Hello,

We hire out rehabilitation machines to clinics and to patients at home, and our own technicians keep them running. We need a continuous passive motion machine for the elbow, on a wheeled stand. After surgery it bends and straightens the elbow and rolls the forearm, while the patient sits beside it and does nothing. We would take 200 a year.

One machine must serve left and right arms. It should bend the elbow from straight to 125 degrees and roll the forearm 80 degrees each way, at 200 degrees a minute. We need 20 N m at the elbow and 5 N m in the roll, and nothing may give way at 23 and 8 N m. It carries 9 kg of arm, half of it on the forearm and at worst all of that half at the grip.

The distance from elbow to grip must adjust from 320 to 410 mm. The height must adjust by 250 mm, with the forearm about a metre up, and the plane of bending must tilt 30 degrees any way. The therapist sets all this without tools, and sets and sees the ends of both motions on the machine.

It must weigh under 20 kg, roll through a 900 mm door, and stay upright on a 10 degree slope when empty and on 5 degrees in use. It runs on 100 to 240 V, must meet IEC 60601-1, and is wiped with disinfectant daily. If the power fails, the arm stays where it is. One key press by the patient stops it, and it must not restart by itself.

Our technicians have ordinary hand tools and want few kinds of spares.

You are a machining and sheet-metal shop. At this number hard injection tools are out, and we understand that your gear hobber only feeds straight through.

**Design reasoning**

**Keeping the arm's weight off the motor**

I start with what the elbow drive has to do. 4.5 kg at a grip 410 mm out is 18 N m, and the moving arm's own parts add about 10 N m by my estimate. With a level elbow axis the drive would lift all 28 N m before it moved a stiff joint, and I am given 20. So I stand the elbow axis upright. The forearm then swings in a level plane, bearings carry the weight, and the same machine swings to either side for a left or a right arm.

Gravity returns when the plane is tilted. The layout below reaches 38 degrees, where the drive sees 28 × sin 38° = 17 N m. At the brief's own limits it is 28 × sin 30° = 14 N m, which leaves 6 N m for the joint.

From the floor up there is a five-legged base, a column with a sliding carriage, a lockable ball, the elbow drive, a telescopic rail, and a roll drive at the far end. The roll drive reaches back under the hand to a forearm cradle. The upper-arm support stands on the elbow shaft, so it stays still while the drive's housing swings with the rail.

**One drive, used twice**

A larger planetary gear head could give 20 N m directly, but it can turn back under load when the power fails, so each drive would need a brake. I use a worm instead. Its module is 1.25 on a 15 mm pitch diameter, so the lead angle is 4.8 degrees and it holds at rest. The price is that nobody can push the machine back by hand; the arm is lifted out of the open cradles.

The motor is a bought 22 mm planetary unit, 1.5 N m at 20 rpm. Spur gears of 25 and 30 teeth and a 30-tooth wheel follow. That gives 1.5 × 1.2 × 30 × 0.95 × 0.45 = 23 N m, and 20 / 36 × 360 = 200 degrees a minute. The roll drive is the same unit held to 0.18 A, which is about 8 N m at most. Apart from the plugs on their cables, the two drives differ only in output shaft and scale, which halves the spares.

At 23 N m the worm's thrust is 23 / 0.01875 = 1,230 N, so it runs in angular-contact bearings. The output runs in two 6902 bearings 29 mm apart. The forearm's 28 N m loads each with 970 N, and half the worm's force can bring that to about 1.6 kN. In the roll drive, the sideways push on the forearm that I work out below makes it about 1.9 kN. The bearings hardly turn, so their static rating of about 2.2 kN decides.

The wheel is phosphor bronze with a throat, so that the worm bears across its face. Our hobber can't plunge into a throat, so those teeth are milled; the spur gears are hobbed. Housings and covers are milled from 6061. The wheel runs in grease, and a printed dam keeps it out of the electrical bay.

Two sliders on each drive run along an engraved scale and set the ends of the motion. Slide potentiometers read them, and a hollow potentiometer on the output shaft reads the true angle.

**Holding the head still**

Three separate tilting hinges would need three clamps. A 40 mm ball between two bronze seats needs one lever. Its worst load comes with the rail drawn out and the elbow folded, when the upper-arm load lies on the same side: 28 + 44 × 0.194 × cos 40° = 35 N m. The loads also lie up to about 200 mm above the ball, so tilting it that way raises this to about 42 N m. If all of the drive's 23 N m also reached the ball, it would see √(42² + 23²) = 48 N m.

An M8 lever pushes a greased 30 degree wedge under a piston, which presses the seats together with about 5 kN. I expect that to hold about 50 N m, which leaves next to no margin in that pose. It depends on friction, so it has to be tested. The ball must grow to 60 mm with its seats, which at the same force grips 50 × 60 / 40 = 75 N m but adds weight. When the lever is eased, a disc spring leaves about 15 N m. The empty arm needs up to about 12, so it should stay put.

The elbow shaft is tempered 420 stainless with a 13 mm stem. Its section modulus is 214 mm³, so 42 N m gives about 196 MPa where it leaves the ball, against a yield near 500.

The carriage is two flat profiles running on acetal liners along the column's narrow faces, joined above by a milled bridge. An 80 N gas spring carries the head's 69 N, and a sprung acetal shoe holds the difference. Pushed right in, the gas spring gives about 25 N more, so whether the open carriage stays down there is to be tested. A lever clamp takes the patient's weight, so it must be closed before the arm is laid in. Left open, this lever or the ball's would let the arm drop, so a locking gas spring must hold the carriage and stronger disc springs the ball, each freed only while its release is held. The ball's release must still leave the 15 N m that keep the empty arm up. The locking spring must suit the heavier head, and as it is thicker, its fit behind the column has to be checked.

**Rail and cradles**

The outer rail is a 16 × 1.5 mm tube in 304 and the inner one a 12.7 mm bar in duplex stainless. Travel is 90 mm, which puts the grip 320 to 410 mm from the elbow, and 57 mm stays engaged at full length. A parallel key under the clamping lever locks the bar, takes the roll torque and stops both ends. The tail runs on PTFE, dry, because grease has no place beside a patient.

Where the tube leaves its block, the weight bends it with about 23 N m and the elbow drive sideways with up to 23, so √(23² + 23²) / 227 mm³ = 143 MPa. 304 yields at a little over 200. The weak spots lie further out. With the grip at 320 mm, the middle of the trough is 148 mm from the elbow. If it takes the whole side push, that is 23 / 0.148 = 155 N. The bar's weld at the roll drive, 259 mm beyond, then sees 40 N m of bending. The push also acts 95 mm above the bar, which with the roll drive's 8 N m makes 23 N m of twist, so the bar sees √(40² + 0.75 × 23²) / 201 mm³ = 222 MPa. With the forearm rolled 90 degrees, the 27 × 5 mm carrier strip under the cradle takes the push flat: 155 × 0.18 / 113 mm³ = 247 MPa. Both would pass the yield of 304. With the rail pushed in to 285 mm they would rise by another 30 %, and the roll drive's bearings would pass their static rating too. So bar, strip and the parts welded to them are duplex stainless 1.4462, which yields at 450 MPa or more, and the rail stops at 320 mm. Duplex 5 mm thick could crack at a 6 mm bend, so the strip's is 10 mm. A stiff arm presses more toward the wrist, which lowers all of these loads, so they have to be tested.

The push on the upper-arm cradle is at most 23 / 0.114 = 202 N, about 90 mm above the socket of its 14 × 2 mm tube. The tube then sees √(23² + 18² + 5²) / 199 mm³ = 149 MPa. Its pinch clamp keeps the cradle from turning on the tube by friction alone, which is also to be tested.

Each cradle is self-skinning foam poured round a perforated 1.5 mm steel shell, which pushes the arm round. The skin wipes clean, and the foam needs only a low-pressure mould. The other plastic pieces that we make are printed, milled, turned or cut, so 200 a year need no hard injection tools.

**Base and supply**

At worst the two castors beside the tipping edge trail straight back from it. Five legs then put that edge 333 × cos 36° − 40 = 229 mm from the column's axis; four of the same length would give 195. No two of the five stand opposite each other, and the two brake pedals are on neighbouring legs. So with the castors outward the base is at most 2 × 333 × sin 72° + 116 + 90 = 839 mm wide, over one pedal and one plain wheel. The legs and column are sawn from slotted profile and bolted to a 5 mm laser-cut star plate. The plate is too large for our tumbling trough, so its edges are broken on the mill.

Mains passes two fuses and a two-pole switch to a medical 24 V, 45 W supply in a box on the column. Coiled cables run outside from the box to each drive and to the handset, so none is threaded through a joint. The drives' plugs have eight and twelve pins and can't be swapped. Any handset key, a broken cable or the watchdog drops a relay, and only the start key sets it again.

**Building and repairing it**

The base and column come first, then the box, carriage and cup. Each drive is closed and tested on the bench. The elbow drive gets its ball and rail and drops into the cup under the threaded ring. The roll drive is screwed to the inner rail's flange, the cradles follow with dome nuts, and the handset and the plugs go on last. The box opens from behind with four screws once the carriage is raised.

The slide potentiometers are the awkward repair. Their screws lie under the scale, so it is held by three screws and not by glue, and the sliders pull off their drop of silicone. The potentiometers are soldered to their board and are changed with it. The worm's bearing plug has an 8 mm hexagon socket, because a pin driver is no ordinary tool. Bearings that are pressed onto a shaft need a press, so we stock the shafts with their bearings on. The worm wheel and the angle sensor sit between the output shaft's bearings, so they come with it.

**Against the brief**

- Either arm, straight to 125 degrees: met only with the upper-arm support slid outward. The drive swings 140 degrees each way, but with the support right in, level cradles meet at about 104 degrees with the rail at 335 mm and, seen from above, at about 95 with it at 320. The end sliders must be set short of that, and the clearance with the forearm rolled is to be tested. The scale ends at 125 degrees, so nobody can set more, but with the support too far in a wrong setting would still crush the arm. The support must therefore stop further out. Seen from above, with the rail at 320 mm, level cradles need that stop about 55 mm further out, which leaves the support only 25 of its 80 mm. Whether that suits short and long upper arms, or the cradle must get shorter, has to be worked out. A slider on the wrong side of straight would bend the elbow backwards, so the handset must ask which arm it is and the controller refuse the other side.
- Roll of 80 degrees each way: met, 90.
- Speed and torque: met by calculation, 200 degrees a minute, 20 and 5 N m. At full tilt and full length 17 of the 20 N m go into weight. That leaves 3 for the joint, or 6 at 30 degrees. Whether this is enough is a question to the buyer; if not, motor and wheel must grow.
- Strength at 23 and 8 N m with 9 kg of arm: missed at the ball, whose grip has next to no margin until it grows, and to be tested. The elbow shaft, both tubes, the carrier strip and the bar at the roll drive stay below yield by calculation. The wheel's tooth roots take 50 × 23 / 20 = 58 MPa in shear, against about 90 for CuSn12. The push reverses with every bend, so the welds' throats and fatigue life have to be worked out.
- Grip distance: met, 320 to 410 mm.
- Height: met, 300 mm, with the forearm's axis between 867 and 1,167 mm. The rear liners span only 80 mm of column, so shake at the head is to be tested.
- Tilt: met, 38 degrees.
- Settings without tools, ends of motion visible: met, with four levers and the scales, to which the two releases are added.
- Mass: about 18 kg as drawn. The larger ball and its housing and the locking gas spring add about 1.5 kg by my estimate, which makes it 19.5. That is too near 20 to call met until the changed machine is weighed.
- 900 mm door: met, at most 839 mm with the arm turned along the way of travel.
- Slopes: Empty, the arm's 12 N m put the 18 kg 12 / 177 = 0.068 m off the axis. With the centre of mass less than 0.75 m up, (0.229 − 0.068) / 0.75 gives more than 12 degrees, which meets 10. In use it is worst with all of the load at the grip, the rail right out and the head tilted that way. The ball's 42 N m then put the 27 kg of machine and arm 42 / 265 = 0.158 m off the axis. The edge lies at 0.229 m, so with the centre of mass about 0.75 m up I estimate 5.4 degrees. On a guessed height that doesn't prove 5, so the centre of mass has to be worked out and the slope tested. If it falls short, the legs must grow: 20 mm more would give 6.6 degrees and a base 877 mm wide. Legs 50 mm shorter would give little over 2 degrees. The price is a base that is harder to place beside a chair.
- Supply voltage: met, the supply takes 100 to 240 V, and fuses, switch and cord are rated for 250.
- IEC 60601-1 and daily disinfectant: to be tested. For patients at home, part 1-11 wants class II insulation, but the machine as drawn relies on its earth lead. Supply, mains wiring and cord must change to class II.
- Arm held on power failure: met by the worm's lead angle, 4.8 degrees against the friction angle of about 5.7 that goes with an efficiency of 0.45, to be confirmed under vibration.
- Stop by one key, no restart: met in the circuit, to be tested.
- Hand tools and few spares: met, with the potentiometers changed on their board and the pressed bearings on their shafts.

**An arm that could still slip or be pinched**

The model that follows doesn't yet have the larger ball, the locking gas spring, the ball's stronger springs, the two releases, the upper-arm support's new stop, the guard against the wrong arm or the class II mains side. All of them hold up its release.

design.py (build123d, millimetres) builds the pieces and their assembly, and ends with product, the parts list, where each made piece names the folder of its shop programs. Its other words: bodies: what moves as one, the first standing still; joins: how the copies of a body hold; joints: a tree, each at 0 in the pose drawn; stops: copies that meet at the end of a range; couples: gears, screws, belts and cables; springs: their two ends; cables: drawn only; order: each copy with the way it comes from, and how far; show: about six seconds of the product at work; carries: the load of its use; yearly: how many are made in a year; spec: the ratings, loads, sizes and flows of such a product; turn: leaves its place by turning; drives: what moves each axis; tools: tool points with their payload. Part 1 of 4:

FILE: design.py
"""Continuous passive motion machine for the elbow, on a five-legged stand."""
import functools
import math

from build123d import *


# ---- Threads and screws
PITCH = {2: 0.4, 2.5: 0.45, 3: 0.5, 4: 0.7, 5: 0.8, 6: 1, 8: 1.25}
CORE = {3: 2.5, 4: 3.3, 5: 4.2, 6: 5, 8: 6.8}
CLEAR = {2: 2.4, 2.5: 2.9, 3: 3.4, 4: 4.5, 5: 5.5, 6: 6.6, 8: 9}
COUNTERBORE = {4: 7.5, 6: 11}
SINK = 2.24  # ISO 10642 head, in diameters
LEAD_IN = 0.5
PIN_D = 4  # ISO 8752 cross pins

# ---- Slotted profiles: groove 8 of the 40 mm series
PROFILE, PROFILE_R = 40, 4
GROOVE_W, GROOVE_LIP, GROOVE_DEEP, GROOVE_ROOM = 8.2, 4.5, 12.2, 20
STRIP_W, STRIP_T = 10, 0.8

# ---- Base
CASTOR_D, CASTOR_W, CASTOR_H, CASTOR_TRAIL, CASTOR_HEAD = 100, 30, 135, 40, 44
CASTOR_R, CASTOR_STEM = 333, 11
CASTOR_HEADINGS = [260, 205, 62, 171, 204]
BRAKED = [0, 4]
LEG_R = 365
LEG_ANGLES = [-54 + 72 * k for k in range(5)]  # from the column's long side
SIDE_MITRE, FRONT_MITRE, FRONT_GAP = 18, 36, 0.3
LEG_Z = CASTOR_H + PROFILE / 2
STAR_T, STAR_R, STAR_TIP, STAR_ROOT = 5, 172, 14, 34
STAR_SCREWS = [70, 168]
STRIPS = {"Back leg strip": 345, "Front leg strip": 334, "Outer strip": 325, "Side leg strip": 321, "Short strip": 316,
          "Column strip": 385, "Lower column strip": 167, "Upper column strip": 120}

# ---- Column and carriage
COLUMN_TURN = 73
COLUMN_L, COLUMN_W, COLUMN_CORES = 425, 80, [-20, 20]
COLUMN_THREAD = 23
CAP_T = 4
CAP_SCREWS, CAP_THREAD = [(0, -14), (0, 14)], 10
BAR_L, BAR_T, BAR_Z, BAR_GAP = 441, 16, 404, 1.5
BAR_CORE, BAR_CORE_SLOT, BAR_CORE_Y = 5, 6, 14.6  # the round core locates an end cap; the oblong one clocks it and takes up the pegs' spacing
BAR_X = COLUMN_W / 2 + BAR_GAP
HEIGHT_LEVER_Z, BRIDGE_SCREW_Z = 477, 835
LINER_L, LINER_W, LINER_NECK, LINER_HEAD, LINER_H, LINER_TONGUE = 24, 20, 8, 14, 9.6, 3
LINER_UNDER = BAR_GAP + GROOVE_LIP + 0.1
LINER_Z = {180: [417, 449], 0: [417, 473]}  # on the front and the rear bar
PRESSURE_PAD_L, PRESSURE_PAD_W = 28, 30
SHOE_L, SHOE_FACE = 31.6, BAR_GAP + GROOVE_DEEP
SPRING_WIRE, SPRING_D, SPRING_FITTED = 1.25, 6.3, 11  # DIN 2098, 109 N as fitted
GAS_Y, GAS_ROD, GAS_ROD_L, GAS_TUBE, GAS_TUBE_L, GAS_STUDS, GAS_WASHER = 32, 8, 380, 18, 430, (12.5, 9), 1.6  # a gas spring behind the column carries the head
BRIDGE_H, BRIDGE_TONGUE, BRIDGE_TONGUE_H, BRIDGE_TONGUE_GAP = 25, 4, 21, 10
CUP_SCREWS, CUP_SCREW_SEAT, CUP_THREAD = [(x, y) for x in (-12, 12) for y in (-12, 12)], 16, 10.5
CUP_PILOT, CUP_PILOT_H, CUP_PILOT_ROOM = 16, 3, 3.5

# ---- Ball swivel
SWIVEL_D, CUP_Z, CUP_H, RING_H, SEAM_D, SEAM_H = 84, 849, 20.5, 32.5, 74, 1.5
RING_Z = CUP_Z + CUP_H
BALL_D, BALL_Z, BALL_TOP, BALL_FOOT = 40, 888, 18.5, 17.5
SWIVEL_THREAD, SWIVEL_PITCH, CUP_TOP, RING_THREAD_L = 60, 1.5, 36, 15.5
SEAT_D, SEAT_FROM, SEAT_H = 46, 3, 7
PISTON_BORE, PISTON_Z, PISTON_PILOT, PISTON_PILOT_Z, CUP_FLOOR = 52, 16.3, 25, 15, 14.5
DISC_D, DISC_BORE, DISC_T = 50, 25.4, 1.25  # DIN 2093 C, 2.85 high when free, 1.5 kN as fitted
WEDGE_X, WEDGE_W, WEDGE_H, WEDGE_TOE, WEDGE_Z, WEDGE_ANGLE, WEDGE_SCREW_Z = (-7, 15), 14, 9.5, 1.2, 4.5, 30, 10  # greased, and too steep to stick
SWIVEL_TILT = 38

# ---- Drive: z is the output axis, x runs to the cable, the scale faces -y
DRIVE_X0, DRIVE_X1, DRIVE_H, DRIVE_R = -28, 156, 40, 3
DRIVE_Y0, DRIVE_Y1, DRIVE_SPLIT, DRIVE_FLOOR = -39, 23, 16.5, -11.5
PAD_X0, PAD_X1, PAD_W, PAD_TOP = 42, 152, 56, 24
HOLLOW_X0, HOLLOW_RIM, HOLLOW_ROOF = 74, 3, 3  # under the pad
BAY_X0, BAY_X1, BAY_Y0, BAY_Y1, BAY_R = 24, 144, -36.2, 20.2, 6.5  # the motor's room
WHEEL_ROOM, COVER_PILOT, CHANNEL_W, LAP_X0, LAP, LAP_PLAY = 42, 41.95, 16, 28, 2, 0.1
BEARING_6902, BEARING_726 = (15, 28, 7, 19.2), (6, 19, 6, 10.2)  # bore, outside, width, over the inner ring
BEARING_Z, WORM_BEARING_X = 11, 15  # inner faces
LIP_D, SHIM_BORE, SHIM_T, END_PLAY = 15.5, 20, 0.5, 0.04  # DIN 988 shims, picked to centre the wheel on the worm and leave this play
SEAT_FLOOR = BEARING_Z + BEARING_6902[2] + SHIM_T + END_PLAY / 2
MODULE, WHEEL_TEETH, WHEEL_D, WHEEL_W, WHEEL_HUB, WORM_D, WORM_L = 1.25, 30, 40.5, 12, 26, 15, 20
WORM_LEAD, WORM_TIP, WORM_ROOT = math.pi * MODULE, WORM_D + 2 * MODULE, WORM_D - 2.5 * MODULE
WORM_Y, WORM_PHASE = -(MODULE * WHEEL_TEETH + WORM_D) / 2, -WORM_LEAD / 4
LEAD_ANGLE = math.degrees(math.atan(MODULE / WORM_D))
WORM_NECK, WORM_PASS, WORM_MOUTH = 9, 14, 0.8
PLUG_THREAD, PLUG_PITCH, PLUG_THREAD_L, PLUG_L, PLUG_KEY = 20, 1, 4.5, 7, 8
GEAR_MODULE, GEAR_TEETH, PINION_TEETH, GEAR_W, GEAR_L, GEAR_HUB, GEAR_X = 0.6, 30, 25, 6, 11, 12, 26
GEAR_BORE, GEAR_FLAT, SHAFT_FLAT = 6.03, 2.52, 2.5  # both gears sit on 6 mm D-shafts
GEAR_SCREW, WORM_FLAT_FROM, WORM_END = (GEAR_L - GEAR_W) / 2, GEAR_X, GEAR_X + GEAR_L
BACKLASH = 0.04  # off each gear of a pair
OUTPUT_SEAT, WORM_SEAT, OUTPUT_JOURNAL, WORM_JOURNAL, WORM_SLIP = 28.01, 19.01, 15.005, 6.005, 5.99  # H7, H7, k5, k5 and g6
MOTOR_Y = WORM_Y + GEAR_MODULE * (GEAR_TEETH + PINION_TEETH) / 2
MOTOR_X, MOTOR_D, MOTOR_GEAR, MOTOR_CAN, MOTOR_SHAFT, MOTOR_BOSS = 40.5, 22, 41, 34, 6, 12
MOTOR_SCREWS = [(x, y) for x in (-6.01, 6.01) for y in (-6.01, 6.01)]  # 4 x M2.5 on PCD 17
MOUNT_TRACK, MOUNT_TRACK_W, MOUNT_PLAY, MOUNT_FLOOR = (31, 72), 35, 0.08, DRIVE_FLOOR - 1  # a sunk track sets the spur gears' centres
MOUNT_W, MOUNT_T, MOUNT_WEB, MOUNT_FOOT, MOUNT_SLOT, MOUNT_SCREW, MOUNT_BORE = MOUNT_TRACK_W - MOUNT_PLAY, 8, 3, 11.5, 23, 14.5, MOTOR_BOSS + 0.05
MOUNT_SCREWS = [(MOTOR_X - MOUNT_WEB + MOUNT_T / 2, MOTOR_Y + s * MOUNT_SCREW) for s in (-1, 1)]
COLLAR_D, COLLAR_FLAT, KEY_W, KEY_L, KEY_Z, KEY_DEEP, HUB_KEYWAY, KEY_TURNS = 18, 8, 5, 16, 2.5, 3, 9.8, (0, 180)  # DIN 6885
SHAFT_D, BLEND_R, BLEND_ANGLE = 13, 6, 25  # the long end of each output shaft, and its blend into the journal
SHOULDER_Z = DRIVE_H / 2 + 1
SENSOR_H, SENSOR_LUG, SENSOR_LUG_T, SENSOR_SCREW = 5, 31, 3, (27.5, 3.5)
DAM_FOOT, DAM_PLAY = 2, 0.2
COVER_SCREWS = [(x, y) for x in (-22, 19) for y in (17, -33)]
PAD_SCREWS = [(147.5, 13), (147.5, -29)]
SLEEVE_Y = (DRIVE_Y0 + DRIVE_Y1) / 2
SCALE_X0, SCALE_X1, SCALE_W, SCALE_T, SCALE_RECESS, SCALE_PLAY = -23, 152, 30, 0.8, 0.5, 0.2
SCALE_SCREWS, SCALE_SCREW_L = [(-16, -11), (-16, 11), (148, 0)], 6  # clear of the worm's bore and the bay
POT_X, POT_TRAVEL, POT_HOLES, POT_W, POT_H, POT_PINS, POT_STALK = 84, 70, 82, 6, 7, [-27, 32, 36], 4
SLIDER_Z, SLIDER_L, SLIDER_W, SLIDER_H, SLIDER_NOSE, POT_OFF = 3.5, 12, 11, 6, 3.5, 3.1
POT_SHIFTS = [(s * SLIDER_NOSE, SLIDER_Z + s * POT_OFF) for s in (-1, 1)]  # the low and the high lever, from their pointers
POT_SLOT_L, POT_SLOT_W = POT_TRAVEL + 5, 2.2
SLIDERS = [(58, 85), (84, 99)]
ELBOW_TICKS = [POT_X + angle / 4 for angle in (-125, -90, -60, -30, 0, 30, 60, 90, 125)]  # straight in the middle, a right arm to one side and a left to the other
ROLL_TICKS = [64 + 8 * k for k in range(7)]  # each 30 degrees
TICK_Z0, TICK_Z1, TICK_W = -12, -6, 0.6
DRIVE_BOARD_L, DRIVE_BOARD_W, DRIVE_BOARD_X, DRIVE_BOARD_Z, BOARD_T = 90, 23, 94, 2, 1.6
DRIVE_HEADERS = [(8, 41, 0, 90), (2, 35, 6.5, 90), (3, 35, -5, 90)]  # ways, x, y, turn: cable, motor and sensor
HEADER_PITCH, HEADER_DRILL, LEAD_PLUG_TOP = 2, 0.75, 8  # JST PH

# ---- Elbow and rail
ELBOW_Z, ELBOW_BEND, ELBOW_RANGE = 962, 27, (-140, 140)  # -5 to 140 degrees for either arm
STEM_D, ELBOW_SHAFT_ENDS = 12, (-88, 39)
RAIL_Z, RAIL_D, RAIL_WALL, RAIL_X0, RAIL_L = 997, 16, 1.5, 44, 240
BLOCK_X, BLOCK_L, BLOCK_W, BLOCK_H, BLOCK_BORE = 57, 30, 36, 22, RAIL_D + 0.1
BLOCK_SCREWS, BLOCK_SEAT = [(x, y) for x in (-10, 10) for y in (-12.5, 12.5)], 14
RAIL_PIN, BLOCK_PINS, BLOCK_PIN_DEEP = -8, [(0, -12.5), (0, 12.5)], 6.5
CLAMP_X, BOSS_D, BOSS_END, BOSS_TOP = 267, 10, 17, 6.3
SADDLE_L, SADDLE_W, SADDLE_H, SADDLE_ROOM = 28, 11, 11.5, 9.6
ROD_D, ROD_L, ROD_WELD, RAIL_TRAVEL = 12.7, 240, 1, (-15, 75)
RAIL_KEY_L, KEYWAY_W, KEYWAY_FLOOR = 20, KEY_W + 0.05, 4  # DIN 6885, sliding
GUIDE_D, GUIDE_L, SPIGOT_D, SPIGOT_L = 12.8, 30, 8, 25  # 57 mm stay in the outer rail at full length
FLANGE_L, FLANGE_W, FLANGE_T = 50, 26, 5
FLANGE_SCREWS = [(x, y) for x in (-18, 18) for y in (-6.5, 6.5)]

# ---- Forearm roll
ROLL_X, ROLL_Z, ROLL_TURN, ROLL_RANGE = 442, 1092, 9, (-90, 90)
ROLL_SHAFT_ENDS, ROLL_PIN = (-98, 26), -85
RAIL_DROP = ROLL_Z - RAIL_Z
KNOB_D, KNOB_H, KNOB_FLUTES = 35, 9, 10
HUB_X0, HUB_L, HUB_D, HUB_NECK = 344, 19, 20, 17
CARRIER_X0, CARRIER_W, CARRIER_T, CARRIER_R, CARRIER_EYE, PLATE_CORNER = 152, 27, 5, 10, HUB_NECK + 0.2, 5
CRADLE_WALL, INSERT_T, INSERT_W, INSERT_PROUD = 9, 4, 16, 0.5
STUD_D, STUD_L, STUD_HEAD, STUD_HEAD_T, STUD_RIBS, STUD_RIBS_L = 5, 16, 7.8, 1.1, 5.08, 2.5  # self-clinching, with the head inside the cradle
SHELL_T, SHELL_FLAT, SHELL_CORNER, SHELL_HOLE, SHELL_PITCH, SHELL_ROWS = 1.5, 2, 10, 12, 26, (0.42, 0.76)  # a steel trough inside the foam
FOREARM_SHELL, UPPER_SHELL = (90, 236, 49, 54), (-42, 42, 71, 54)  # from, to, and each wing's radius and angle
FOREARM_FLOOR = -20  # middle of the wall, from the roll axis
DOME_X, DOME_R = 335, 50
# x; the middle of the rim, across and up; the upper and the lower face on the centre line
FOREARM_TROUGH = [(73, 44, 21), (79, 47, 29), (90, 48, 32), (150, 48, 34), (190, 48, 33), (220, 47, 30), (240, 45, 23), (255, 40, 13)]
FOREARM_ROWS = [*[(*row, CRADLE_WALL / 2, -CRADLE_WALL / 2) for row in FOREARM_TROUGH], (268, 34, 5, 5.5, -4.5), (278, 31, 2, 9, -4.5), (286, 31, 1, 17, -3), (293, 33, 0, 27, 4),
                (300, 36, 0, 36, 17), (309, 40, 0, 43, 31), (321, 44, 0, 48, 38.5), (DOME_X, DOME_R - CRADLE_WALL / 2, 0, DOME_R, DOME_R - CRADLE_WALL)]
FOREARM_STUDS = [166, 226]
SPINE_X0, SPINE_RISE, SPINE_BEND, SPINE_OVER = 86, 62, 10, 25  # the forearm's insert climbs into the dome and past its crown
CARRIER_TOP = FOREARM_FLOOR - CRADLE_WALL / 2 - INSERT_PROUD

# ---- Upper-arm support: x runs toward the elbow
LUG_Z, LUG_H, LUG_D, LUG_W, LUG_L = ELBOW_Z + SHOULDER_Z, 18, 22, 18, 38
TUBE_D, TUBE_WALL, TUBE_Z, TUBE_END, TUBE_SLOPE, TUBE_BEND = 14, 2, 1033, -248, 60, 42
TUBE_ENTRY, TUBE_SOCKET, TUBE_SOCKET_D = -28, 10, TUBE_D + 0.2
CLAMP_AT, CLAMP_L, CLAMP_W, CLAMP_TOP, CLAMP_FOOT, CLAMP_SCREW_Z, CLAMP_SLIT, CLAMP_BORE = -187, 18, 24, 19, 21, -13.5, 1.5, TUBE_D + 0.03
CLAMP_HINGE = 4  # the slit runs on past the bore and leaves this web
SUPPORT_ROLL, SUPPORT_TRAVEL = -22, (TUBE_END - CLAMP_AT + CLAMP_L / 2, 28)
STOP_PIN_X = CLAMP_AT + CLAMP_L / 2 + SUPPORT_TRAVEL[1] + PIN_D / 2
PLATE_L, PLATE_T, PLATE_SCREWS = 95, 5, [(0, -6), (0, 6)]
UPPER_X, UPPER_STUDS, UPPER_INSERT = 45, [-20, 20], (-60, 60)
UPPER_HALF = [(30, 65, 39), (38, 64, 37), (46, 61, 30), (55, 53, 19), (65, 46, 13), (73, 39, 8)]
UPPER_ROWS = sorted((s * x, across, up, CRADLE_WALL / 2, -CRADLE_WALL / 2) for x, across, up in UPPER_HALF for s in (-1, 1))

# ---- Control box: x across, y up, z out from the column
BOX_W, BOX_H, BOX_D, BOX_R, BOX_WALL, BOX_Z = 110, 156, 64, 6, 3, 416
BAND_Z0, BAND_Z1, HOOD_BACK, HOOD_FRONT = 17, 30, 44, 59
PANEL_Y, PANEL_T, PANEL_GRIP = 68, 2, 1
DRAIN_Z, DRAIN_W, DRAIN_H = 10.5, 8, 4  # in the far wall, level with the panel
BRACKET_W, BRACKET_H, BRACKET_T = 70, 144, 10
BOX_POSTS = [(x, y) for x in (-45.5, 45.5) for y in (-68.5, 34)]
SOCKETS, SOCKET_THREAD, SWITCH_AT = [(-30, 21), (-30, 46)], 16, (16, 42)
SWITCH_CUT = (19.2, 22)
GLANDS, GLAND_Z, GLAND_THREAD, TONGUE_W, TONGUE_Z = [-26, -2], 29, 12, 76, 41
STANDOFF_Z = 10.5
MAIN_BOARD_L, MAIN_BOARD_W, MAIN_BOARD_Y = 80, 56, 26
MAIN_HEADERS = [(8, -21, 12, 0), (8, -21, -4, 0), (2, -27, -21, 0), (6, 0, -22, 0)]  # elbow, roll, supply and handset
MAIN_BOARD_HOLES = [(x, y) for x in (-36, 36) for y in (-24, 24)]
SUPPLY_L, SUPPLY_W, SUPPLY_H, SUPPLY_Y = 76.2, 50.8, 24, -31
SUPPLY_HOLES = [(x, y) for x in (-34.95, 34.95) for y in (-22.25, 22.25)]
FUSE_AT, FUSE_HOLES, EARTH_AT = (19, -65), [-17, 17], (COLUMN_CORES[0], -64)

# ---- Handset: x up, z out from the bar
HANDSET_L, HANDSET_W, HANDSET_GRIP, HANDSET_T, HANDSET_WALL, HANDSET_Z = 158, 50, 35, 28, 2, 555
HANDSET_NECK, HANDSET_OUT = (62, 98), 21
DISPLAY_X, DISPLAY_L, DISPLAY_W, CROSS_X, CROSS_L, CROSS_W = 114, 24, 30, 140, 15, 4.5
HANDSET_POSTS = [(x, y) for x in (95, 143) for y in (-15, 15)] + [(12, 0)]  # the first four clamp the board
HANDSET_BOARD_X, HANDSET_BOARD_L, HANDSET_BOARD_W, HANDSET_BOARD_Z = 119, 56, 38, 3
HANDSET_BOARD_HOLES = [(x - HANDSET_BOARD_X, y) for x, y in HANDSET_POSTS[:4]]
HANDSET_HEADERS = [(6, 12, 0, 90)]  # under the board
HOLDER_X0, HOLDER_X1, HOLDER_WALL, HOLDER_MOUTH = 17, 82, 3, 18
HOLDER_SCREWS = [30, 62]

UP = (Align.CENTER, Align.CENTER, Align.MIN)
DOWN = (Align.CENTER, Align.CENTER, Align.MAX)
FLIP = Rot(180, 0, 0)


def sin(degrees):
    return math.sin(math.radians(degrees))


def cos(degrees):
    return math.cos(math.radians(degrees))


def tan(degrees):
    return math.tan(math.radians(degrees))


def frame(origin, z, x):
    return Location(Plane(origin, x_dir=x, z_dir=z))


def outline(points, plane=Plane.XY):
    """A closed outline; a third number rounds that corner."""
    with BuildSketch() as sketch:
        with BuildLine():
            Polyline(*[p[:2] for p in points], close=True)
        make_face()
        for x, y, radius in (p for p in points if len(p) > 2):
            fillet(sketch.vertices().sort_by_distance((x, y, 0))[0], radius)
    face = sketch.face()
    return plane * (face if face.normal_at().Z > 0 else -face)


def turned(points):
    """Half section of a round piece, as diameter and height."""
    return outline([(d / 2, *rest) for d, *rest in points], Plane.XZ)


def slab(x0, x1, y0, y1, radius, z=0):
    return outline([(x0, y0, radius), (x1, y0, radius), (x1, y1, radius), (x0, y1, radius)], Plane.XY.offset(z))


def drilled_depth(d, thread):
    return thread + 1.6 * PITCH[d]


def thread_depth(d, engaged):
    return engaged + 1.6 * PITCH[d]


@functools.cache
def tapped(d, thread):
    """The room of a blind tapped hole under z = 0."""
    deep = drilled_depth(d, thread)
    with BuildPart() as hole:
        revolve(turned([(0, 0), (d, 0), (d, -thread), (CORE[d], -thread), (CORE[d], -deep), (0, -deep - CORE[d] / 2 * tan(20))]), Axis.Z)
    return hole.part


@functools.cache
def sunk(d, depth):
    """The room of a countersunk clearance hole under z = 0."""
    cone = (SINK * d - CLEAR[d]) / 2
    with BuildPart() as hole:
        revolve(turned([(0, 0), (SINK * d, 0), (CLEAR[d], -cone), (CLEAR[d], -depth), (0, -depth)]), Axis.Z)
    return hole.part


# ======== Standard parts

HEX_KEY = {2: 1.3, 2.5: 1.5, 3: 2, 4: 2.5, 5: 3, 6: 4, 8: 5}


def shank(d, length):
    return [(d, 0.1 * d - length), (0.8 * d, -length), (0, -length)]


@functools.cache
def make_cap_screw(d, length):
    head, key = {3: (5.5, 2.5), 4: (7, 3), 5: (8.5, 4), 6: (10, 5)}[d]
    with BuildPart() as screw:
        revolve(turned([(0, d), (0.9 * head, d), (head, 0.9 * d), (head, 0), (d, 0), *shank(d, length)]), Axis.Z)
        with BuildSketch(Plane.XY.offset(d)):
            RegularPolygon(key / 2, 6, major_radius=False)
        extrude(amount=-0.55 * d, mode=Mode.SUBTRACT)
    return screw.part


@functools.cache
def make_button_screw(d, length):
    head, high = {3: 5.7, 4: 7.6, 5: 9.5, 6: 10.5, 8: 14}[d], 0.55 * d
    with BuildPart() as screw:
        revolve(turned([(0, high), (0.7 * head, high, 0.6 * d), (head, 0.25 * high), (head, 0), (d, 0), *shank(d, length)]), Axis.Z)
        with BuildSketch(Plane.XY.offset(high)):
            RegularPolygon(HEX_KEY[d] / 2, 6, major_radius=False)
        extrude(amount=-0.6 * high, mode=Mode.SUBTRACT)
    return screw.part


@functools.cache
def make_sunk_screw(d, length):
    with BuildPart() as screw:
        revolve(turned([(0, 0), (SINK * d, 0), (d, (d - SINK * d) / 2), *shank(d, length)]), Axis.Z)
        with BuildSketch():
            RegularPolygon(HEX_KEY[d] / 2, 6, major_radius=False)
        extrude(amount=-0.44 * d, mode=Mode.SUBTRACT)
    return screw.part


@functools.cache
def make_set_screw(d, length):
    with BuildPart() as screw:
        revolve(turned([(0, 0), (d, 0), *shank(d, length)]), Axis.Z)
        with BuildSketch():
            RegularPolygon(d / 4, 6, major_radius=False)
        extrude(amount=-d / 2, mode=Mode.SUBTRACT)
    return screw.part


@functools.cache
def make_tapping_screw(d, length):
    with BuildPart() as screw:
        revolve(turned([(0, 0.83 * d), (1.9 * d, 0.83 * d, 0.35 * d), (1.9 * d, 0), (d, 0), (d, 0.8 * d - length), (0.2 * d, -length), (0, -length)]), Axis.Z)
        with BuildSketch(Plane.XY.offset(0.83 * d)):
            Rectangle(d, 0.22 * d)
            Rectangle(0.22 * d, d)
        extrude(amount=-0.45 * d, mode=Mode.SUBTRACT)
    return screw.part


@functools.cache
def make_washer(d):
    bore, outside, thick = {4: (4.3, 8, 0.5), 5: (5.3, 10, 1), 6: (6.4, 12, 1.6), 8: (8.4, 16, 1.6)}[d]
    with BuildPart() as washer:
        Cylinder(outside / 2, thick, align=UP)
        Hole(bore / 2)
    return washer.part


@functools.cache
def make_wave_washer():
    with BuildPart() as washer:
        Cylinder(5, 0.5, align=UP)
        Hole(2.65)
    return washer.part


@functools.cache
def make_dome_nut():
    with BuildPart() as nut:
        with BuildSketch():
            RegularPolygon(4, 6, major_radius=False)
        extrude(amount=4)
        revolve(turned([(0, 4), (7.6, 4), (7.6, 10, 3.6), (0, 10)]), Axis.Z)
        Cylinder(2.5, 6, align=UP, mode=Mode.SUBTRACT)
    return nut.part


@functools.cache
def make_stud():
    with BuildPart() as stud:
        revolve(turned([(0, STUD_HEAD_T), (STUD_HEAD, STUD_HEAD_T), (STUD_HEAD, 0), (STUD_RIBS, 0), (STUD_RIBS, -STUD_RIBS_L), (STUD_D, -STUD_RIBS_L), *shank(STUD_D, STUD_L)]), Axis.Z)
    return stud.part


@functools.cache
def make_spring_pin(length):
    with BuildPart() as pin:
        Cylinder(PIN_D / 2, length)
        chamfer(pin.edges().filter_by(GeomType.CIRCLE), 0.4)
        Hole(PIN_D / 2 - 0.8)
        with Locations((0, -PIN_D / 2, 0)):
            Box(0.48, PIN_D, length, mode=Mode.SUBTRACT)
    return pin.part


@functools.cache
def make_slot_nut(d):
    with BuildPart() as nut:
        half = [(3.9, 1.2), (3.9, 0), (6.75, 0), (6.75, -4), (4.35, -6.4)]
        extrude(outline(half + [(-y, z) for y, z in half[::-1]], Plane.YZ.offset(-8)), 22)
        with Locations((11.65, 0, -5.95)):
            Sphere(1.75)  # the sprung ball
        Hole(d / 2)
    return nut.part


@functools.cache
def make_inner_ring(bearing):
    bore, _, width, over = bearing
    with BuildPart() as ring:
        Cylinder(over / 2, width, align=UP)
        Hole(bore / 2)
        chamfer(ring.edges().filter_by(GeomType.CIRCLE).group_by(SortBy.RADIUS)[0], 0.3)
    return ring.part


@functools.cache
def make_outer_ring(bearing):
    _, outside, width, over = bearing
    with BuildPart() as ring:
        Cylinder(outside / 2, width, align=UP)
        chamfer(ring.edges().filter_by(GeomType.CIRCLE), 0.3)
        Hole(over / 2 + 0.05)
    return ring.part


BALL_CIRCLE, BEARING_BALL = 21.5, 4  # the output bearing's row of balls, which runs in a deep groove
THRUST_SHOULDER = 13  # the inner ring's high shoulder, which the balls lean on


@functools.cache
def make_output_inner_ring():
    with BuildPart() as ring:
        add(make_inner_ring(BEARING_6902))
        with Locations((0, 0, BEARING_6902[2] / 2)):
            Torus(BALL_CIRCLE / 2, BEARING_BALL / 2 + 0.05, mode=Mode.SUBTRACT)
    return ring.part


@functools.cache
def make_output_outer_ring():
    with BuildPart() as ring:
        add(make_outer_ring(BEARING_6902))
        with Locations((0, 0, BEARING_6902[2] / 2)):
            Torus(BALL_CIRCLE / 2, BEARING_BALL / 2)
    return ring.part


@functools.cache
def make_thrust_inner_ring():
    with BuildPart() as ring:
        Cylinder(THRUST_SHOULDER / 2, BEARING_726[2] / 2, align=UP)
        Hole(BEARING_726[3] / 2 - 1)
        add(make_inner_ring(BEARING_726))
    return ring.part


@functools.cache
def make_thrust_outer_ring():
    with BuildPart() as ring:
        add(make_outer_ring(BEARING_726))
        Cylinder(THRUST_SHOULDER / 2 + 0.05, BEARING_726[2] / 2 + 0.05, align=UP, mode=Mode.SUBTRACT)
    return ring.part


SMALL_LEVER, LARGE_LEVER = (45, 14, 10, 4, 20, 30), (63, 18.5, 13, 6, 26, 39)  # length, hub, collar, seat, hub's top, tip's height


def make_lever(size, d, stud):
    length, hub, collar, seat, top, tip = size
    with BuildPart() as lever:
        for x, z, w, h in [(0, 0.7 * top, 0.66, 0.5), (0.3 * length, 0.86 * top, 0.6, 0.44), (0.65 * length, tip - 0.42 * hub, 0.64, 0.46), (length, tip - 0.2 * hub, 0.64, 0.44)]:
            with BuildSketch(Plane((x, 0, z), x_dir=(0, 1, 0), z_dir=(1, 0, 0))):
                Ellipse(w * hub / 2, h * hub / 2)
        loft()
        fillet(lever.edges().group_by(Axis.X)[-1], 0.1 * hub)
        revolve(turned([(0, top), (0.88 * hub, top, 0.08 * hub), (hub, seat), (collar, seat), (collar, 0.5), (collar - 1, 0), (d, 0), *shank(d, stud)]), Axis.Z)
        with Locations((0, 0, top)):
            Hole(0.22 * hub, 3)
    return lever.part


def make_lever_cap(size):
    _, hub, _, _, top, _ = size
    with BuildPart() as cap:
        revolve(turned([(0, top - 3), (0.44 * hub, top - 3), (0.44 * hub, top, 1), (0, top)]), Axis.Z)
    return cap.part


AXLE = Location((CASTOR_TRAIL, 0, CASTOR_D / 2 - CASTOR_H), (90, 0, 0))


@functools.cache
def make_castor_head():
    with BuildPart() as head:
        revolve(turned([(0, CASTOR_STEM), (6.5, CASTOR_STEM), (8, CASTOR_STEM - 0.75), (8, 0), (CASTOR_HEAD - 6, 0), (CASTOR_HEAD - 6, -3), (CASTOR_HEAD, -6, 4), (CASTOR_HEAD, -12.9),
                        (14, -12.9), (14, -15.6), (24, -15.6), (24, -18), (0, -18)]), Axis.Z)
    return head.part


@functools.cache
def make_castor_fork():
    half, axle = CASTOR_HEAD / 2, AXLE.position.Z
    with BuildPart() as fork:
        with BuildSketch(Plane.XY.offset(-13)):
            with Locations((50, 0)):
                SlotCenterToCenter(100, CASTOR_HEAD)
        extrude(amount=-CASTOR_H)
        fillet(fork.edges().group_by(Axis.Z)[-1], 3)
        with BuildSketch(Plane.XY.offset(-15.5)):
            with Locations((50, 0)):
                SlotCenterToCenter(100, CASTOR_HEAD - 5)
        extrude(amount=-CASTOR_H, mode=Mode.SUBTRACT)
        side = [(-half - 2, -10), (22, -10), (30, -24, 6), (50, -24, 3), (50, axle - 22, 9), (-half - 2, -27)]
        extrude(outline(side, Plane.XZ), half + 1, both=True, mode=Mode.INTERSECT)
        for s in (-1, 1):  # each leg is pressed in behind an upright crease
            extrude(outline([(20, s * half), (23, s * (half - 1)), (52, s * (half - 1)), (52, s * half)], Plane.XY.offset(-17)), CASTOR_H, dir=(0, 0, -1), mode=Mode.SUBTRACT)
        Cylinder(7.1, 40, mode=Mode.SUBTRACT)
        with BuildPart(mode=Mode.PRIVATE) as guards:  # thread guards and the riveted axle
            guard = [(0, half + 2.5), (11, half + 2.5, 2), (11, half - 2), (30, half - 2), (68, 15.5), (68, 14), (28, half - 4), (8, half - 4)]
            revolve(turned(guard + [(d, -z, *r) for d, z, *r in guard[::-1]]), Axis.Z)
        with Locations(AXLE):
            add(guards.part)
    return fork.part


@functools.cache
def make_castor_wheel():
    half = [(8.2, 17.8), (20, 17.8), (22, 8), (68, 8), (71, CASTOR_W / 2), (79, CASTOR_W / 2), (80, CASTOR_W / 2 - 0.8), (81, CASTOR_W / 2), (CASTOR_D, CASTOR_W / 2, 9)]  # with the seam between rim and tyre
    with BuildPart() as wheel:
        revolve(turned(half + [(d, -z, *r) for d, z, *r in half[::-1]]), Axis.Z)
    return wheel.part


@functools.cache
def make_castor_pedal():
    side = [(14, -40, 7), (14, -22, 7), (56, -16, 20), (100, -17, 12), (116, -29, 2), (112, -34, 2), (94, -34, 3), (90, -50, 3), (72, -46), (60, -36, 8)]
    with BuildPart() as pedal:
        extrude(outline(side, Plane.XZ), CASTOR_HEAD / 2 + 3, both=True)
        Box(100, CASTOR_HEAD, 2 * CASTOR_H, mode=Mode.SUBTRACT)
        with Locations(AXLE):
            Cylinder(CASTOR_D / 2 + 2, CASTOR_HEAD, mode=Mode.SUBTRACT)
        with Locations(*[Location((x, s * (CASTOR_HEAD / 2 + 3), z), (90, 0, 0)) for x, z in [(22, -32), (48, -27)] for s in (-1, 1)]):
            Cylinder(3, 2)  # rivet heads
        for s in (-1, 1):  # the cheeks stand back under the tread
            extrude(outline([(62, -27, 3), (100, -27), (100, -55), (62, -55)], Plane.XZ.offset(s * (CASTOR_HEAD / 2 + 3))), 2, both=True, mode=Mode.SUBTRACT)
    return pedal.part


# ======== Stand

def groove():
    """Groove 8, open toward +x, with the profile's face at x = 0."""
    half = [(1, STRIP_W / 2 + 0.2), (-STRIP_T, STRIP_W / 2 + 0.2), (-STRIP_T, GROOVE_W / 2), (-GROOVE_LIP, GROOVE_W / 2), (-GROOVE_LIP, GROOVE_ROOM / 2, 1),
            (-6.8, GROOVE_ROOM / 2, 1), (-GROOVE_DEEP, 4.6, 1)]
    return outline(half + [(x, -y, *r) for x, y, *r in half[::-1]])


def leg_section():
    with BuildSketch() as section:
        RectangleRounded(PROFILE, PROFILE, PROFILE_R)
        with PolarLocations(PROFILE / 2, 4):
            add(groove(), mode=Mode.SUBTRACT)
        with GridLocations(PROFILE - 10, PROFILE - 10, 2, 2):
            RectangleRounded(5, 5, 1.5, mode=Mode.SUBTRACT)
        Circle(CORE[8] / 2, mode=Mode.SUBTRACT)
    return section.face()


def column_section():
    with BuildSketch() as section:
        RectangleRounded(COLUMN_W, PROFILE, PROFILE_R)
        with PolarLocations(COLUMN_W / 2, 2):
            add(groove(), mode=Mode.SUBTRACT)
        with Locations(*[(x, 0) for x in COLUMN_CORES]):
            Circle(CORE[8] / 2, mode=Mode.SUBTRACT)
            with PolarLocations(PROFILE / 2, 2, 90):
                add(groove(), mode=Mode.SUBTRACT)
        with GridLocations(COLUMN_W - 10, PROFILE - 10, 2, 2):
            RectangleRounded(5, 5, 1.5, mode=Mode.SUBTRACT)
        add(outline([(12, 4, 1), (6, 10, 1), (-6, 10, 1), (-12, 4, 1), (-12, -4, 1), (-6, -10, 1), (6, -10, 1), (12, -4, 1)]), mode=Mode.SUBTRACT)
        with Locations(*CAP_SCREWS):
            Circle(CORE[4] / 2, mode=Mode.SUBTRACT)
    return section.face()


def bar_section():
    with BuildSketch() as section:
        add(slab(0, BAR_T, -PROFILE / 2, PROFILE / 2, PROFILE_R))
        add(groove(), rotation=180, mode=Mode.SUBTRACT)
        with Locations((BAR_T / 2, -BAR_CORE_Y)):
            Circle(BAR_CORE / 2, mode=Mode.SUBTRACT)
        with Locations((BAR_T / 2, BAR_CORE_Y)):
            SlotOverall(BAR_CORE_SLOT, BAR_CORE, rotation=90, mode=Mode.SUBTRACT)
    return section.face()


def strip_section():
    root, knee = GROOVE_W / 2 - 0.05, GROOVE_W / 2 + 0.2  # the legs splay, and spring against the groove's lips
    half = [(STRIP_W / 2, 0), (STRIP_W / 2, -STRIP_T), (root, -STRIP_T), (knee, -GROOVE_LIP), (knee + 0.35, -GROOVE_LIP - 0.1), (root - 0.2, -6.5), (root - 0.7, -6.5), (root - 0.7, -STRIP_T - 0.2)]
    return outline(half + [(-x, y) for x, y in half[::-1]])


def leg_length(face, mitre):
    """Along the middle of a leg that meets a face of the column at that angle."""
    return LEG_R - face / cos(mitre)


@functools.cache
def make_strip(length):
    with BuildPart() as strip:
        extrude(Plane.YZ * strip_section(), -length)
    return strip.part


def make_back_leg():
    with BuildPart() as leg:
        extrude(Plane.YZ * leg_section(), -leg_length(PROFILE / 2, 0))
    return leg.part


@functools.cache
def make_side_leg():
    with BuildPart() as leg:
        extrude(Plane.YZ * leg_section(), -LEG_R)
        split(bisect_by=Plane((-leg_length(COLUMN_W / 2, SIDE_MITRE), 0, 0), z_dir=(cos(SIDE_MITRE), -sin(SIDE_MITRE), 0)))
    return leg.part


@functools.cache
def make_front_leg():
    with BuildPart() as leg:
        extrude(Plane.YZ * leg_section(), -LEG_R)
        split(bisect_by=Plane((-leg_length(PROFILE / 2, FRONT_MITRE), 0, 0), z_dir=(cos(FRONT_MITRE), -sin(FRONT_MITRE), 0)))
        split(bisect_by=Plane((FRONT_GAP - LEG_R, 0, 0), z_dir=(sin(FRONT_MITRE), cos(FRONT_MITRE), 0)))  # where the two front legs meet
    return leg.part


STAR_HOLES = [(r * cos(a), r * sin(a)) for a in LEG_ANGLES for r in STAR_SCREWS]


def make_star_plate():
    arm = [(STAR_R + STAR_TIP, -STAR_TIP, 10), (STAR_R + STAR_TIP, STAR_TIP, 10), (STAR_ROOT * cos(36), STAR_ROOT * sin(36), 5)]
    with BuildPart() as plate:
        extrude(outline([(x * cos(a) - y * sin(a), x * sin(a) + y * cos(a), r) for a in LEG_ANGLES for x, y, r in arm]), STAR_T)
        with Locations(*STAR_HOLES, *[(x, 0) for x in COLUMN_CORES]):
            Hole(CLEAR[8] / 2)
    return plate.part


def make_column():
    with BuildPart() as column:
        extrude(column_section(), COLUMN_L)
        with Locations(*[(x, 0, 0) for x in COLUMN_CORES]):
            Cylinder(4, COLUMN_THREAD, align=UP, mode=Mode.SUBTRACT)
        with Locations(*[(x, y, COLUMN_L) for x, y in CAP_SCREWS]):
            Cylinder(2, CAP_THREAD, align=DOWN, mode=Mode.SUBTRACT)
    return column.part


def make_column_cap():
    with BuildPart() as cap:
        with BuildSketch():
            RectangleRounded(COLUMN_W, PROFILE, PROFILE_R)
        extrude(amount=CAP_T)
        with Locations(*[(x, y, CAP_T) for x, y in CAP_SCREWS]):
            add(sunk(4, CAP_T), mode=Mode.SUBTRACT)
    return cap.part


BAR_HOLES = [(HEIGHT_LEVER_Z - BAR_Z, CLEAR[8]), (BRIDGE_SCREW_Z - BAR_Z, CLEAR[6])]
BAR_THREADS = [HANDSET_Z + x - BAR_Z for x in HOLDER_SCREWS]


@functools.cache
def make_slide_bar():
    """Both bars are drilled alike, so that lever and handset fit on either side."""
    with BuildPart() as bar:
        extrude(bar_section(), BAR_L)
        for z, d in BAR_HOLES + [(z, 3) for z in BAR_THREADS]:
            with Locations(Location((BAR_T, 0, z), (0, 90, 0))):
                Hole(d / 2)
    return bar.part


@functools.cache
def make_bar_cap():
    with BuildPart() as cap:
        extrude(slab(0, BAR_T, -PROFILE / 2, PROFILE / 2, PROFILE_R), CAP_T)
        fillet(cap.edges().group_by(Axis.Z)[-1], 1)
        with Locations(*[(BAR_T / 2, s * BAR_CORE_Y) for s in (-1, 1)]):
            Cylinder(BAR_CORE / 2, 8, align=DOWN)
        chamfer(cap.edges().group_by(Axis.Z)[0], LEAD_IN)
    return cap.part


@functools.cache
def make_slide_liner():
    half = [(LINER_NECK / 2, -LINER_TONGUE), (LINER_NECK / 2, 0), (LINER_W / 2, 0), (LINER_W / 2, BAR_GAP), (LINER_NECK / 2, BAR_GAP),
            (LINER_NECK / 2, LINER_UNDER), (LINER_HEAD / 2, LINER_UNDER), (LINER_HEAD / 2, LINER_H)]
    with BuildPart() as liner:
        extrude(outline(half + [(-y, z) for y, z in half[::-1]], Plane.YZ), LINER_L / 2, both=True)
        with Locations((0, 0, LINER_H)):
            add(sunk(4, LINER_H + LINER_TONGUE), mode=Mode.SUBTRACT)
    return liner.part


def make_pressure_pad():
    """Fills the gap between bar and column under the lever."""
    with BuildPart() as pad:
        with BuildSketch():
            RectangleRounded(PRESSURE_PAD_L, PRESSURE_PAD_W, 3)
            Circle(CLEAR[8] / 2, mode=Mode.SUBTRACT)
        extrude(amount=BAR_GAP)
    return pad.part


SHOE_SEAT = SPRING_FITTED - GROOVE_DEEP


def make_drag_shoe():
    with BuildPart() as shoe:
        with Locations((0, 0, SHOE_FACE)):
            Box(SHOE_L, LINER_NECK, SHOE_FACE + LINER_TONGUE, align=DOWN)
        chamfer(shoe.edges().group_by(Axis.Z)[-1], 1)
        with Locations((0, 0, SHOE_SEAT)):
            Box(LINER_NECK, LINER_NECK, LINER_TONGUE, align=DOWN, mode=Mode.SUBTRACT)
    return shoe.part


def make_drag_spring():
    pitch = SPRING_FITTED / 7.5
    with BuildPart() as spring:
        with BuildLine() as path:
            Helix(pitch, SPRING_FITTED, SPRING_D / 2)
        with BuildSketch(Plane(path.line @ 0, z_dir=path.line % 0)):
            Circle(SPRING_WIRE / 2)
        sweep(is_frenet=True)
        Box(2 * SPRING_D, 2 * SPRING_D, SPRING_FITTED, align=UP, mode=Mode.INTERSECT)  # ground ends
    return spring.part


def make_gas_spring_rod():
    with BuildPart() as rod:
        revolve(turned([(0, GAS_ROD_L), (GAS_ROD, GAS_ROD_L), (GAS_ROD, 0), (6, 0), *shank(6, GAS_STUDS[0])]), Axis.Z)
    return rod.part


def make_gas_spring_tube():
    with BuildPart() as tube:
        revolve(turned([(0, -6), (GAS_ROD + 0.2, -6), (GAS_ROD + 0.2, -GAS_TUBE_L), (GAS_TUBE, -GAS_TUBE_L, 2), (GAS_TUBE, 0, 3), (6, 0), *[(d, -z) for d, z in shank(6, GAS_STUDS[1])]]), Axis.Z)
        with Locations((0, 0, 11 - GAS_TUBE_L)):
            Torus(GAS_TUBE / 2 + 0.6, 1.2, mode=Mode.SUBTRACT)  # rolled in to hold the rod's guide
    return tube.part


def make_gas_spring_washer():
    with BuildPart() as washer:
        Cylinder(9, GAS_WASHER, align=UP)
        Hole(3.2)
    return washer.part


BRIDGE_THREAD = thread_depth(6, 30 - BAR_T)


def make_bridge():
    screw_z = BRIDGE_SCREW_Z - CUP_Z
    with BuildPart() as bridge:
        Box(2 * BAR_X, PROFILE, BRIDGE_H, align=DOWN)
        with Locations((0, 0, -BRIDGE_H)):
            Box(2 * (BAR_X + BRIDGE_TONGUE), LINER_NECK, BRIDGE_TONGUE_H, align=UP)  # tongues for the bars' grooves
        with Locations(*[Location((s * BAR_X, 0, screw_z), (0, s * 90, 0)) for s in (-1, 1)]):
            Box(BRIDGE_TONGUE_GAP, PROFILE, BRIDGE_TONGUE, align=UP, mode=Mode.SUBTRACT)
            add(tapped(6, BRIDGE_THREAD), mode=Mode.SUBTRACT)
        Cylinder(CUP_PILOT / 2, CUP_PILOT_ROOM, align=DOWN, mode=Mode.SUBTRACT)
        chamfer(bridge.edges().filter_by(GeomType.CIRCLE).sort_by(Axis.Z)[-1], LEAD_IN)
        with Locations(*[Location((x, y, -BRIDGE_H), (180, 0, 0)) for x, y in CUP_SCREWS]):
            CounterBoreHole(CLEAR[6] / 2, COUNTERBORE[6] / 2, BRIDGE_H - CUP_SCREW_SEAT)
    return bridge.part


CUP_SEAT = BALL_Z - SEAT_FROM - SEAT_H - CUP_Z
CUP_OUTSIDE = [(CUP_PILOT - 1.1, -CUP_PILOT_H), (CUP_PILOT - 0.1, LEAD_IN - CUP_PILOT_H), (CUP_PILOT - 0.1, 0), (SWIVEL_D - 1, 0), (SWIVEL_D, 0.5), (SWIVEL_D, CUP_H - 0.8), (SWIVEL_D - 1.6, CUP_H),
               (SWIVEL_THREAD - 2.4, CUP_H), (SWIVEL_THREAD - 2.4, CUP_H + 3), (SWIVEL_THREAD, CUP_H + 3), (SWIVEL_THREAD, CUP_TOP - 1.2), (SWIVEL_THREAD - 2.4, CUP_TOP)]
CUP_INSIDE = [(PISTON_BORE + 1, CUP_TOP), (PISTON_BORE, CUP_TOP - LEAD_IN), (PISTON_BORE, CUP_FLOOR), (0, CUP_FLOOR)]


def wedge_track():
    return slab(WEDGE_X[0] - 8, PISTON_BORE / 2 - 1, -WEDGE_W / 2 - 0.1, WEDGE_W / 2 + 0.1, 4.5, WEDGE_Z)


def make_swivel_cup():
    with BuildPart() as cup:
        revolve(turned([(0, -CUP_PILOT_H)] + CUP_OUTSIDE + CUP_INSIDE), Axis.Z)
        extrude(wedge_track(), CUP_FLOOR, mode=Mode.SUBTRACT)
        with Locations(Location((0, 0, WEDGE_SCREW_Z), (0, 90, 0))):
            Cylinder(4, SWIVEL_D, align=UP, mode=Mode.SUBTRACT)  # M8 for the lever
        with Locations(*[Location((x, y, 0), (180, 0, 0)) for x, y in CUP_SCREWS + [(0, GAS_Y)]]):
            add(tapped(6, CUP_THREAD), mode=Mode.SUBTRACT)
    return cup.part


def wedge_top(x):
    return WEDGE_Z + WEDGE_TOE + (x - WEDGE_X[0]) * tan(WEDGE_ANGLE)


def wedge_outline():
    (thin, thick), top = WEDGE_X, WEDGE_Z + WEDGE_H
    return outline([(thin, WEDGE_Z, 0.5), (thick, WEDGE_Z, 0.5), (thick, top, 0.2), (thin + (WEDGE_H - WEDGE_TOE) / tan(WEDGE_ANGLE), top, 1), (thin, wedge_top(thin), 0.5)])


def make_swivel_wedge():
    with BuildPart() as wedge:
        extrude(Plane.XZ * wedge_outline(), WEDGE_W / 2, both=True)
    return wedge.part


PISTON_FOOT = math.floor(wedge_top(-WEDGE_W / 2))
PISTON_OUTSIDE = [(PISTON_PILOT, PISTON_PILOT_Z), (PISTON_PILOT, PISTON_Z), (PISTON_BORE - 1.1, PISTON_Z), (PISTON_BORE - 0.1, PISTON_Z + LEAD_IN), (PISTON_BORE - 0.1, CUP_TOP)]
PISTON_INSIDE = [(SEAT_D + 1, CUP_TOP), (SEAT_D, CUP_TOP - LEAD_IN), (SEAT_D, CUP_SEAT), (36, CUP_SEAT), (27, 22.5), (12, 18.5), (0, 18.5)]


def piston_foot():
    return slab(-WEDGE_W / 2, WEDGE_W / 2, -WEDGE_W / 2, WEDGE_W / 2, 1, PISTON_FOOT)


def make_swivel_piston():
    """Carries the lower seat. Its sloping foot stands on the wedge, and is square, so that the wedge's track keeps it from turning."""
    with BuildPart() as piston:
        extrude(piston_foot(), PISTON_PILOT_Z - PISTON_FOOT)
        split(bisect_by=Plane(Location((0, 0, wedge_top(0)), (0, -WEDGE_ANGLE, 0))))
        revolve(turned([(0, PISTON_PILOT_Z)] + PISTON_OUTSIDE + PISTON_INSIDE), Axis.Z)
    return piston.part


def make_swivel_spring():
    """Keeps the seats on the ball when the lever is eased."""
    with BuildPart() as disc:
        revolve(turned([(DISC_D, CUP_FLOOR), (DISC_D, CUP_FLOOR + DISC_T), (DISC_BORE, PISTON_Z), (DISC_BORE, PISTON_Z - DISC_T)]), Axis.Z)
    return disc.part


RING_SEAT = BALL_Z + SEAT_FROM + SEAT_H - RING_Z
RING_OUTSIDE = [(SEAM_D, 0), (SEAM_D, SEAM_H), (SWIVEL_D - 1.6, SEAM_H), (SWIVEL_D, SEAM_H + 0.8), (SWIVEL_D, RING_H - 1), (SWIVEL_D - 2, RING_H)]
RING_MOUTH = [(44, RING_H), (36, RING_SEAT + 1), (36, RING_SEAT)]
RING_INSIDE = [(SEAT_D, RING_SEAT), (SEAT_D, RING_THREAD_L + 4 + LEAD_IN), (SEAT_D + 1, RING_THREAD_L + 4), (SWIVEL_THREAD + 0.6, RING_THREAD_L + 4),
               (SWIVEL_THREAD + 0.6, RING_THREAD_L), (SWIVEL_THREAD, RING_THREAD_L), (SWIVEL_THREAD, LEAD_IN), (SWIVEL_THREAD + 1, 0)]


def make_swivel_ring():
    with BuildPart() as ring:
        revolve(turned(RING_OUTSIDE + RING_MOUTH + RING_INSIDE), Axis.Z)
    return ring.part


SEAT_OUTSIDE = [(SEAT_D + 0.05, SEAT_FROM), (SEAT_D + 0.05, SEAT_FROM + SEAT_H - 0.8), (SEAT_D - 1.5, SEAT_FROM + SEAT_H)]


@functools.cache
def make_ball_seat():
    with BuildPart() as seat:
        revolve(turned([(0, SEAT_FROM), *SEAT_OUTSIDE, (0, SEAT_FROM + SEAT_H)]), Axis.Z)
        Sphere(BALL_D / 2, mode=Mode.SUBTRACT)
    return seat.part


def make_ball():
    with BuildPart() as ball:
        Sphere(BALL_D / 2)
        revolve(turned([(SHAFT_D, -BALL_FOOT), (2 * BALL_D, -BALL_FOOT), (2 * BALL_D, BALL_TOP), (SHAFT_D + 1, BALL_TOP), (SHAFT_D, BALL_TOP - LEAD_IN)]), Axis.Z, mode=Mode.INTERSECT)
        Cylinder(PIN_D / 2, 2 * BALL_D, rotation=(90, 0, 0), mode=Mode.SUBTRACT)
    return ball.part


# ======== Drive

def drive_outline(z):
    return slab(DRIVE_X0, DRIVE_X1, DRIVE_Y0, DRIVE_Y1, DRIVE_R, z)


def bay_outline(z):
    return slab(BAY_X0, BAY_X1, BAY_Y0, BAY_Y1, BAY_R, z)


def lap_outline(z):
    return slab(LAP_X0, BAY_X1 - LAP_PLAY, BAY_Y0 + LAP_PLAY, BAY_Y1 - LAP_PLAY, BAY_R - LAP_PLAY, z)


def pad_outline(z):
    return slab(PAD_X0, PAD_X1, SLEEVE_Y - PAD_W / 2, SLEEVE_Y + PAD_W / 2, DRIVE_R, z)

def scale_outline(play=0.0):
    return slab(SCALE_X0 - play, SCALE_X1 + play, -SCALE_W / 2 - play, SCALE_W / 2 + play, 3.3 + play)


def mount_track(z):
    return slab(*MOUNT_TRACK, MOTOR_Y - MOUNT_TRACK_W / 2, MOTOR_Y + MOUNT_TRACK_W / 2, BAY_R, z)


def hollow_outline(z):
    return slab(HOLLOW_X0, BAY_X1 - HOLLOW_RIM, BAY_Y0 + HOLLOW_RIM, BAY_Y1 - HOLLOW_RIM, BAY_R, z)


def bearing_seat(side):
    """Half section of the room for an output bearing and its shim, with a close lip."""
    seat = OUTPUT_SEAT
    return turned([(d, side * z) for d, z in [(0, -DRIVE_FLOOR), (seat + 1, -DRIVE_FLOOR), (seat, LEAD_IN - DRIVE_FLOOR), (seat, SEAT_FLOOR), (LIP_D, SEAT_FLOOR), (LIP_D, DRIVE_H), (0, DRIVE_H)]])


WORM_AT = frame((0, WORM_Y, 0), (1, 0, 0), (0, 1, 0))
POTS = [(POT_X + x, z) for x, z in POT_SHIFTS]
POT_SCREWS = [(x + s * POT_HOLES / 2, z) for x, z in POTS for s in (-1, 1)]
COVER_THREAD = thread_depth(3, 8 - DRIVE_H / 2 + DRIVE_SPLIT)
FLOOR_THREAD = thread_depth(3, 5)
SCALE_THREAD = thread_depth(3, SCALE_SCREW_L - SCALE_T)
MOUNT_THREAD = thread_depth(3, 16 - MOUNT_FOOT)
BLOCK_THREAD = thread_depth(4, 20 - BLOCK_SEAT)
PLUG_TAP = PLUG_THREAD_L + 1.6 * PLUG_PITCH


@functools.cache
def make_drive_housing():
    with BuildPart() as housing:
        extrude(drive_outline(-DRIVE_H / 2), DRIVE_H / 2 + DRIVE_SPLIT)
        fillet(housing.edges().group_by(Axis.Z)[0], DRIVE_R - 1)
        with BuildSketch(Plane.XY.offset(DRIVE_FLOOR)):
            add(bay_outline(0))
            Circle(WHEEL_ROOM / 2)
            Rectangle(BAY_X0 + 1, CHANNEL_W, align=(Align.MIN, Align.CENTER))
        extrude(amount=DRIVE_H, mode=Mode.SUBTRACT)
        extrude(mount_track(MOUNT_FLOOR), DRIVE_FLOOR - MOUNT_FLOOR, mode=Mode.SUBTRACT)
        revolve(bearing_seat(-1), Axis.Z, mode=Mode.SUBTRACT)
        with Locations(WORM_AT * Pos(0, 0, DRIVE_X0)):
            Cone(WORM_SEAT / 2 + WORM_MOUTH, WORM_SEAT / 2, WORM_MOUTH, align=UP, mode=Mode.SUBTRACT)  # lead-in for the bearings
            Cylinder(PLUG_THREAD / 2, PLUG_TAP, align=UP, mode=Mode.SUBTRACT)
            Cylinder(WORM_SEAT / 2, WORM_BEARING_X + BEARING_726[2] - DRIVE_X0, align=UP, mode=Mode.SUBTRACT)
            Cylinder(WORM_PASS / 2, BAY_X0 + BAY_R - DRIVE_X0, align=UP, mode=Mode.SUBTRACT)
        with Locations(Location((DRIVE_X1, SLEEVE_Y, 0), (0, 90, 0))):
            Cylinder(4, DRIVE_X1 - BAY_X1, align=DOWN, mode=Mode.SUBTRACT)  # M8 for the cable sleeve
        extrude(Plane.XZ.offset(-DRIVE_Y0) * scale_outline(SCALE_PLAY), -SCALE_RECESS, mode=Mode.SUBTRACT)
        with BuildSketch(Plane.XZ.offset(-DRIVE_Y0)):
            with Locations(*POTS):
                SlotOverall(POT_SLOT_L, POT_SLOT_W)
        extrude(amount=DRIVE_Y0 - BAY_Y0, mode=Mode.SUBTRACT)
        with Locations(*[Location((x, DRIVE_Y0 + SCALE_RECESS, z), (90, 0, 0)) for x, z in POT_SCREWS]):
            add(sunk(2, 4), mode=Mode.SUBTRACT)
        with Locations(*[Location((x, DRIVE_Y0 + SCALE_RECESS, z), (90, 0, 0)) for x, z in SCALE_SCREWS]):
            add(tapped(3, SCALE_THREAD), mode=Mode.SUBTRACT)
        with Locations(*[(x, y, DRIVE_SPLIT) for x, y in COVER_SCREWS + PAD_SCREWS]):
            add(tapped(3, COVER_THREAD), mode=Mode.SUBTRACT)
        with Locations(*[(x, y, MOUNT_FLOOR) for x, y in MOUNT_SCREWS]):
            add(tapped(3, MOUNT_THREAD), mode=Mode.SUBTRACT)
        with Locations((*SENSOR_SCREW, DRIVE_FLOOR), *[Location((RAIL_DROP + x, y, -DRIVE_H / 2), (180, 0, 0)) for x, y in FLANGE_SCREWS]):
            add(tapped(3, FLOOR_THREAD), mode=Mode.SUBTRACT)
    return housing.part
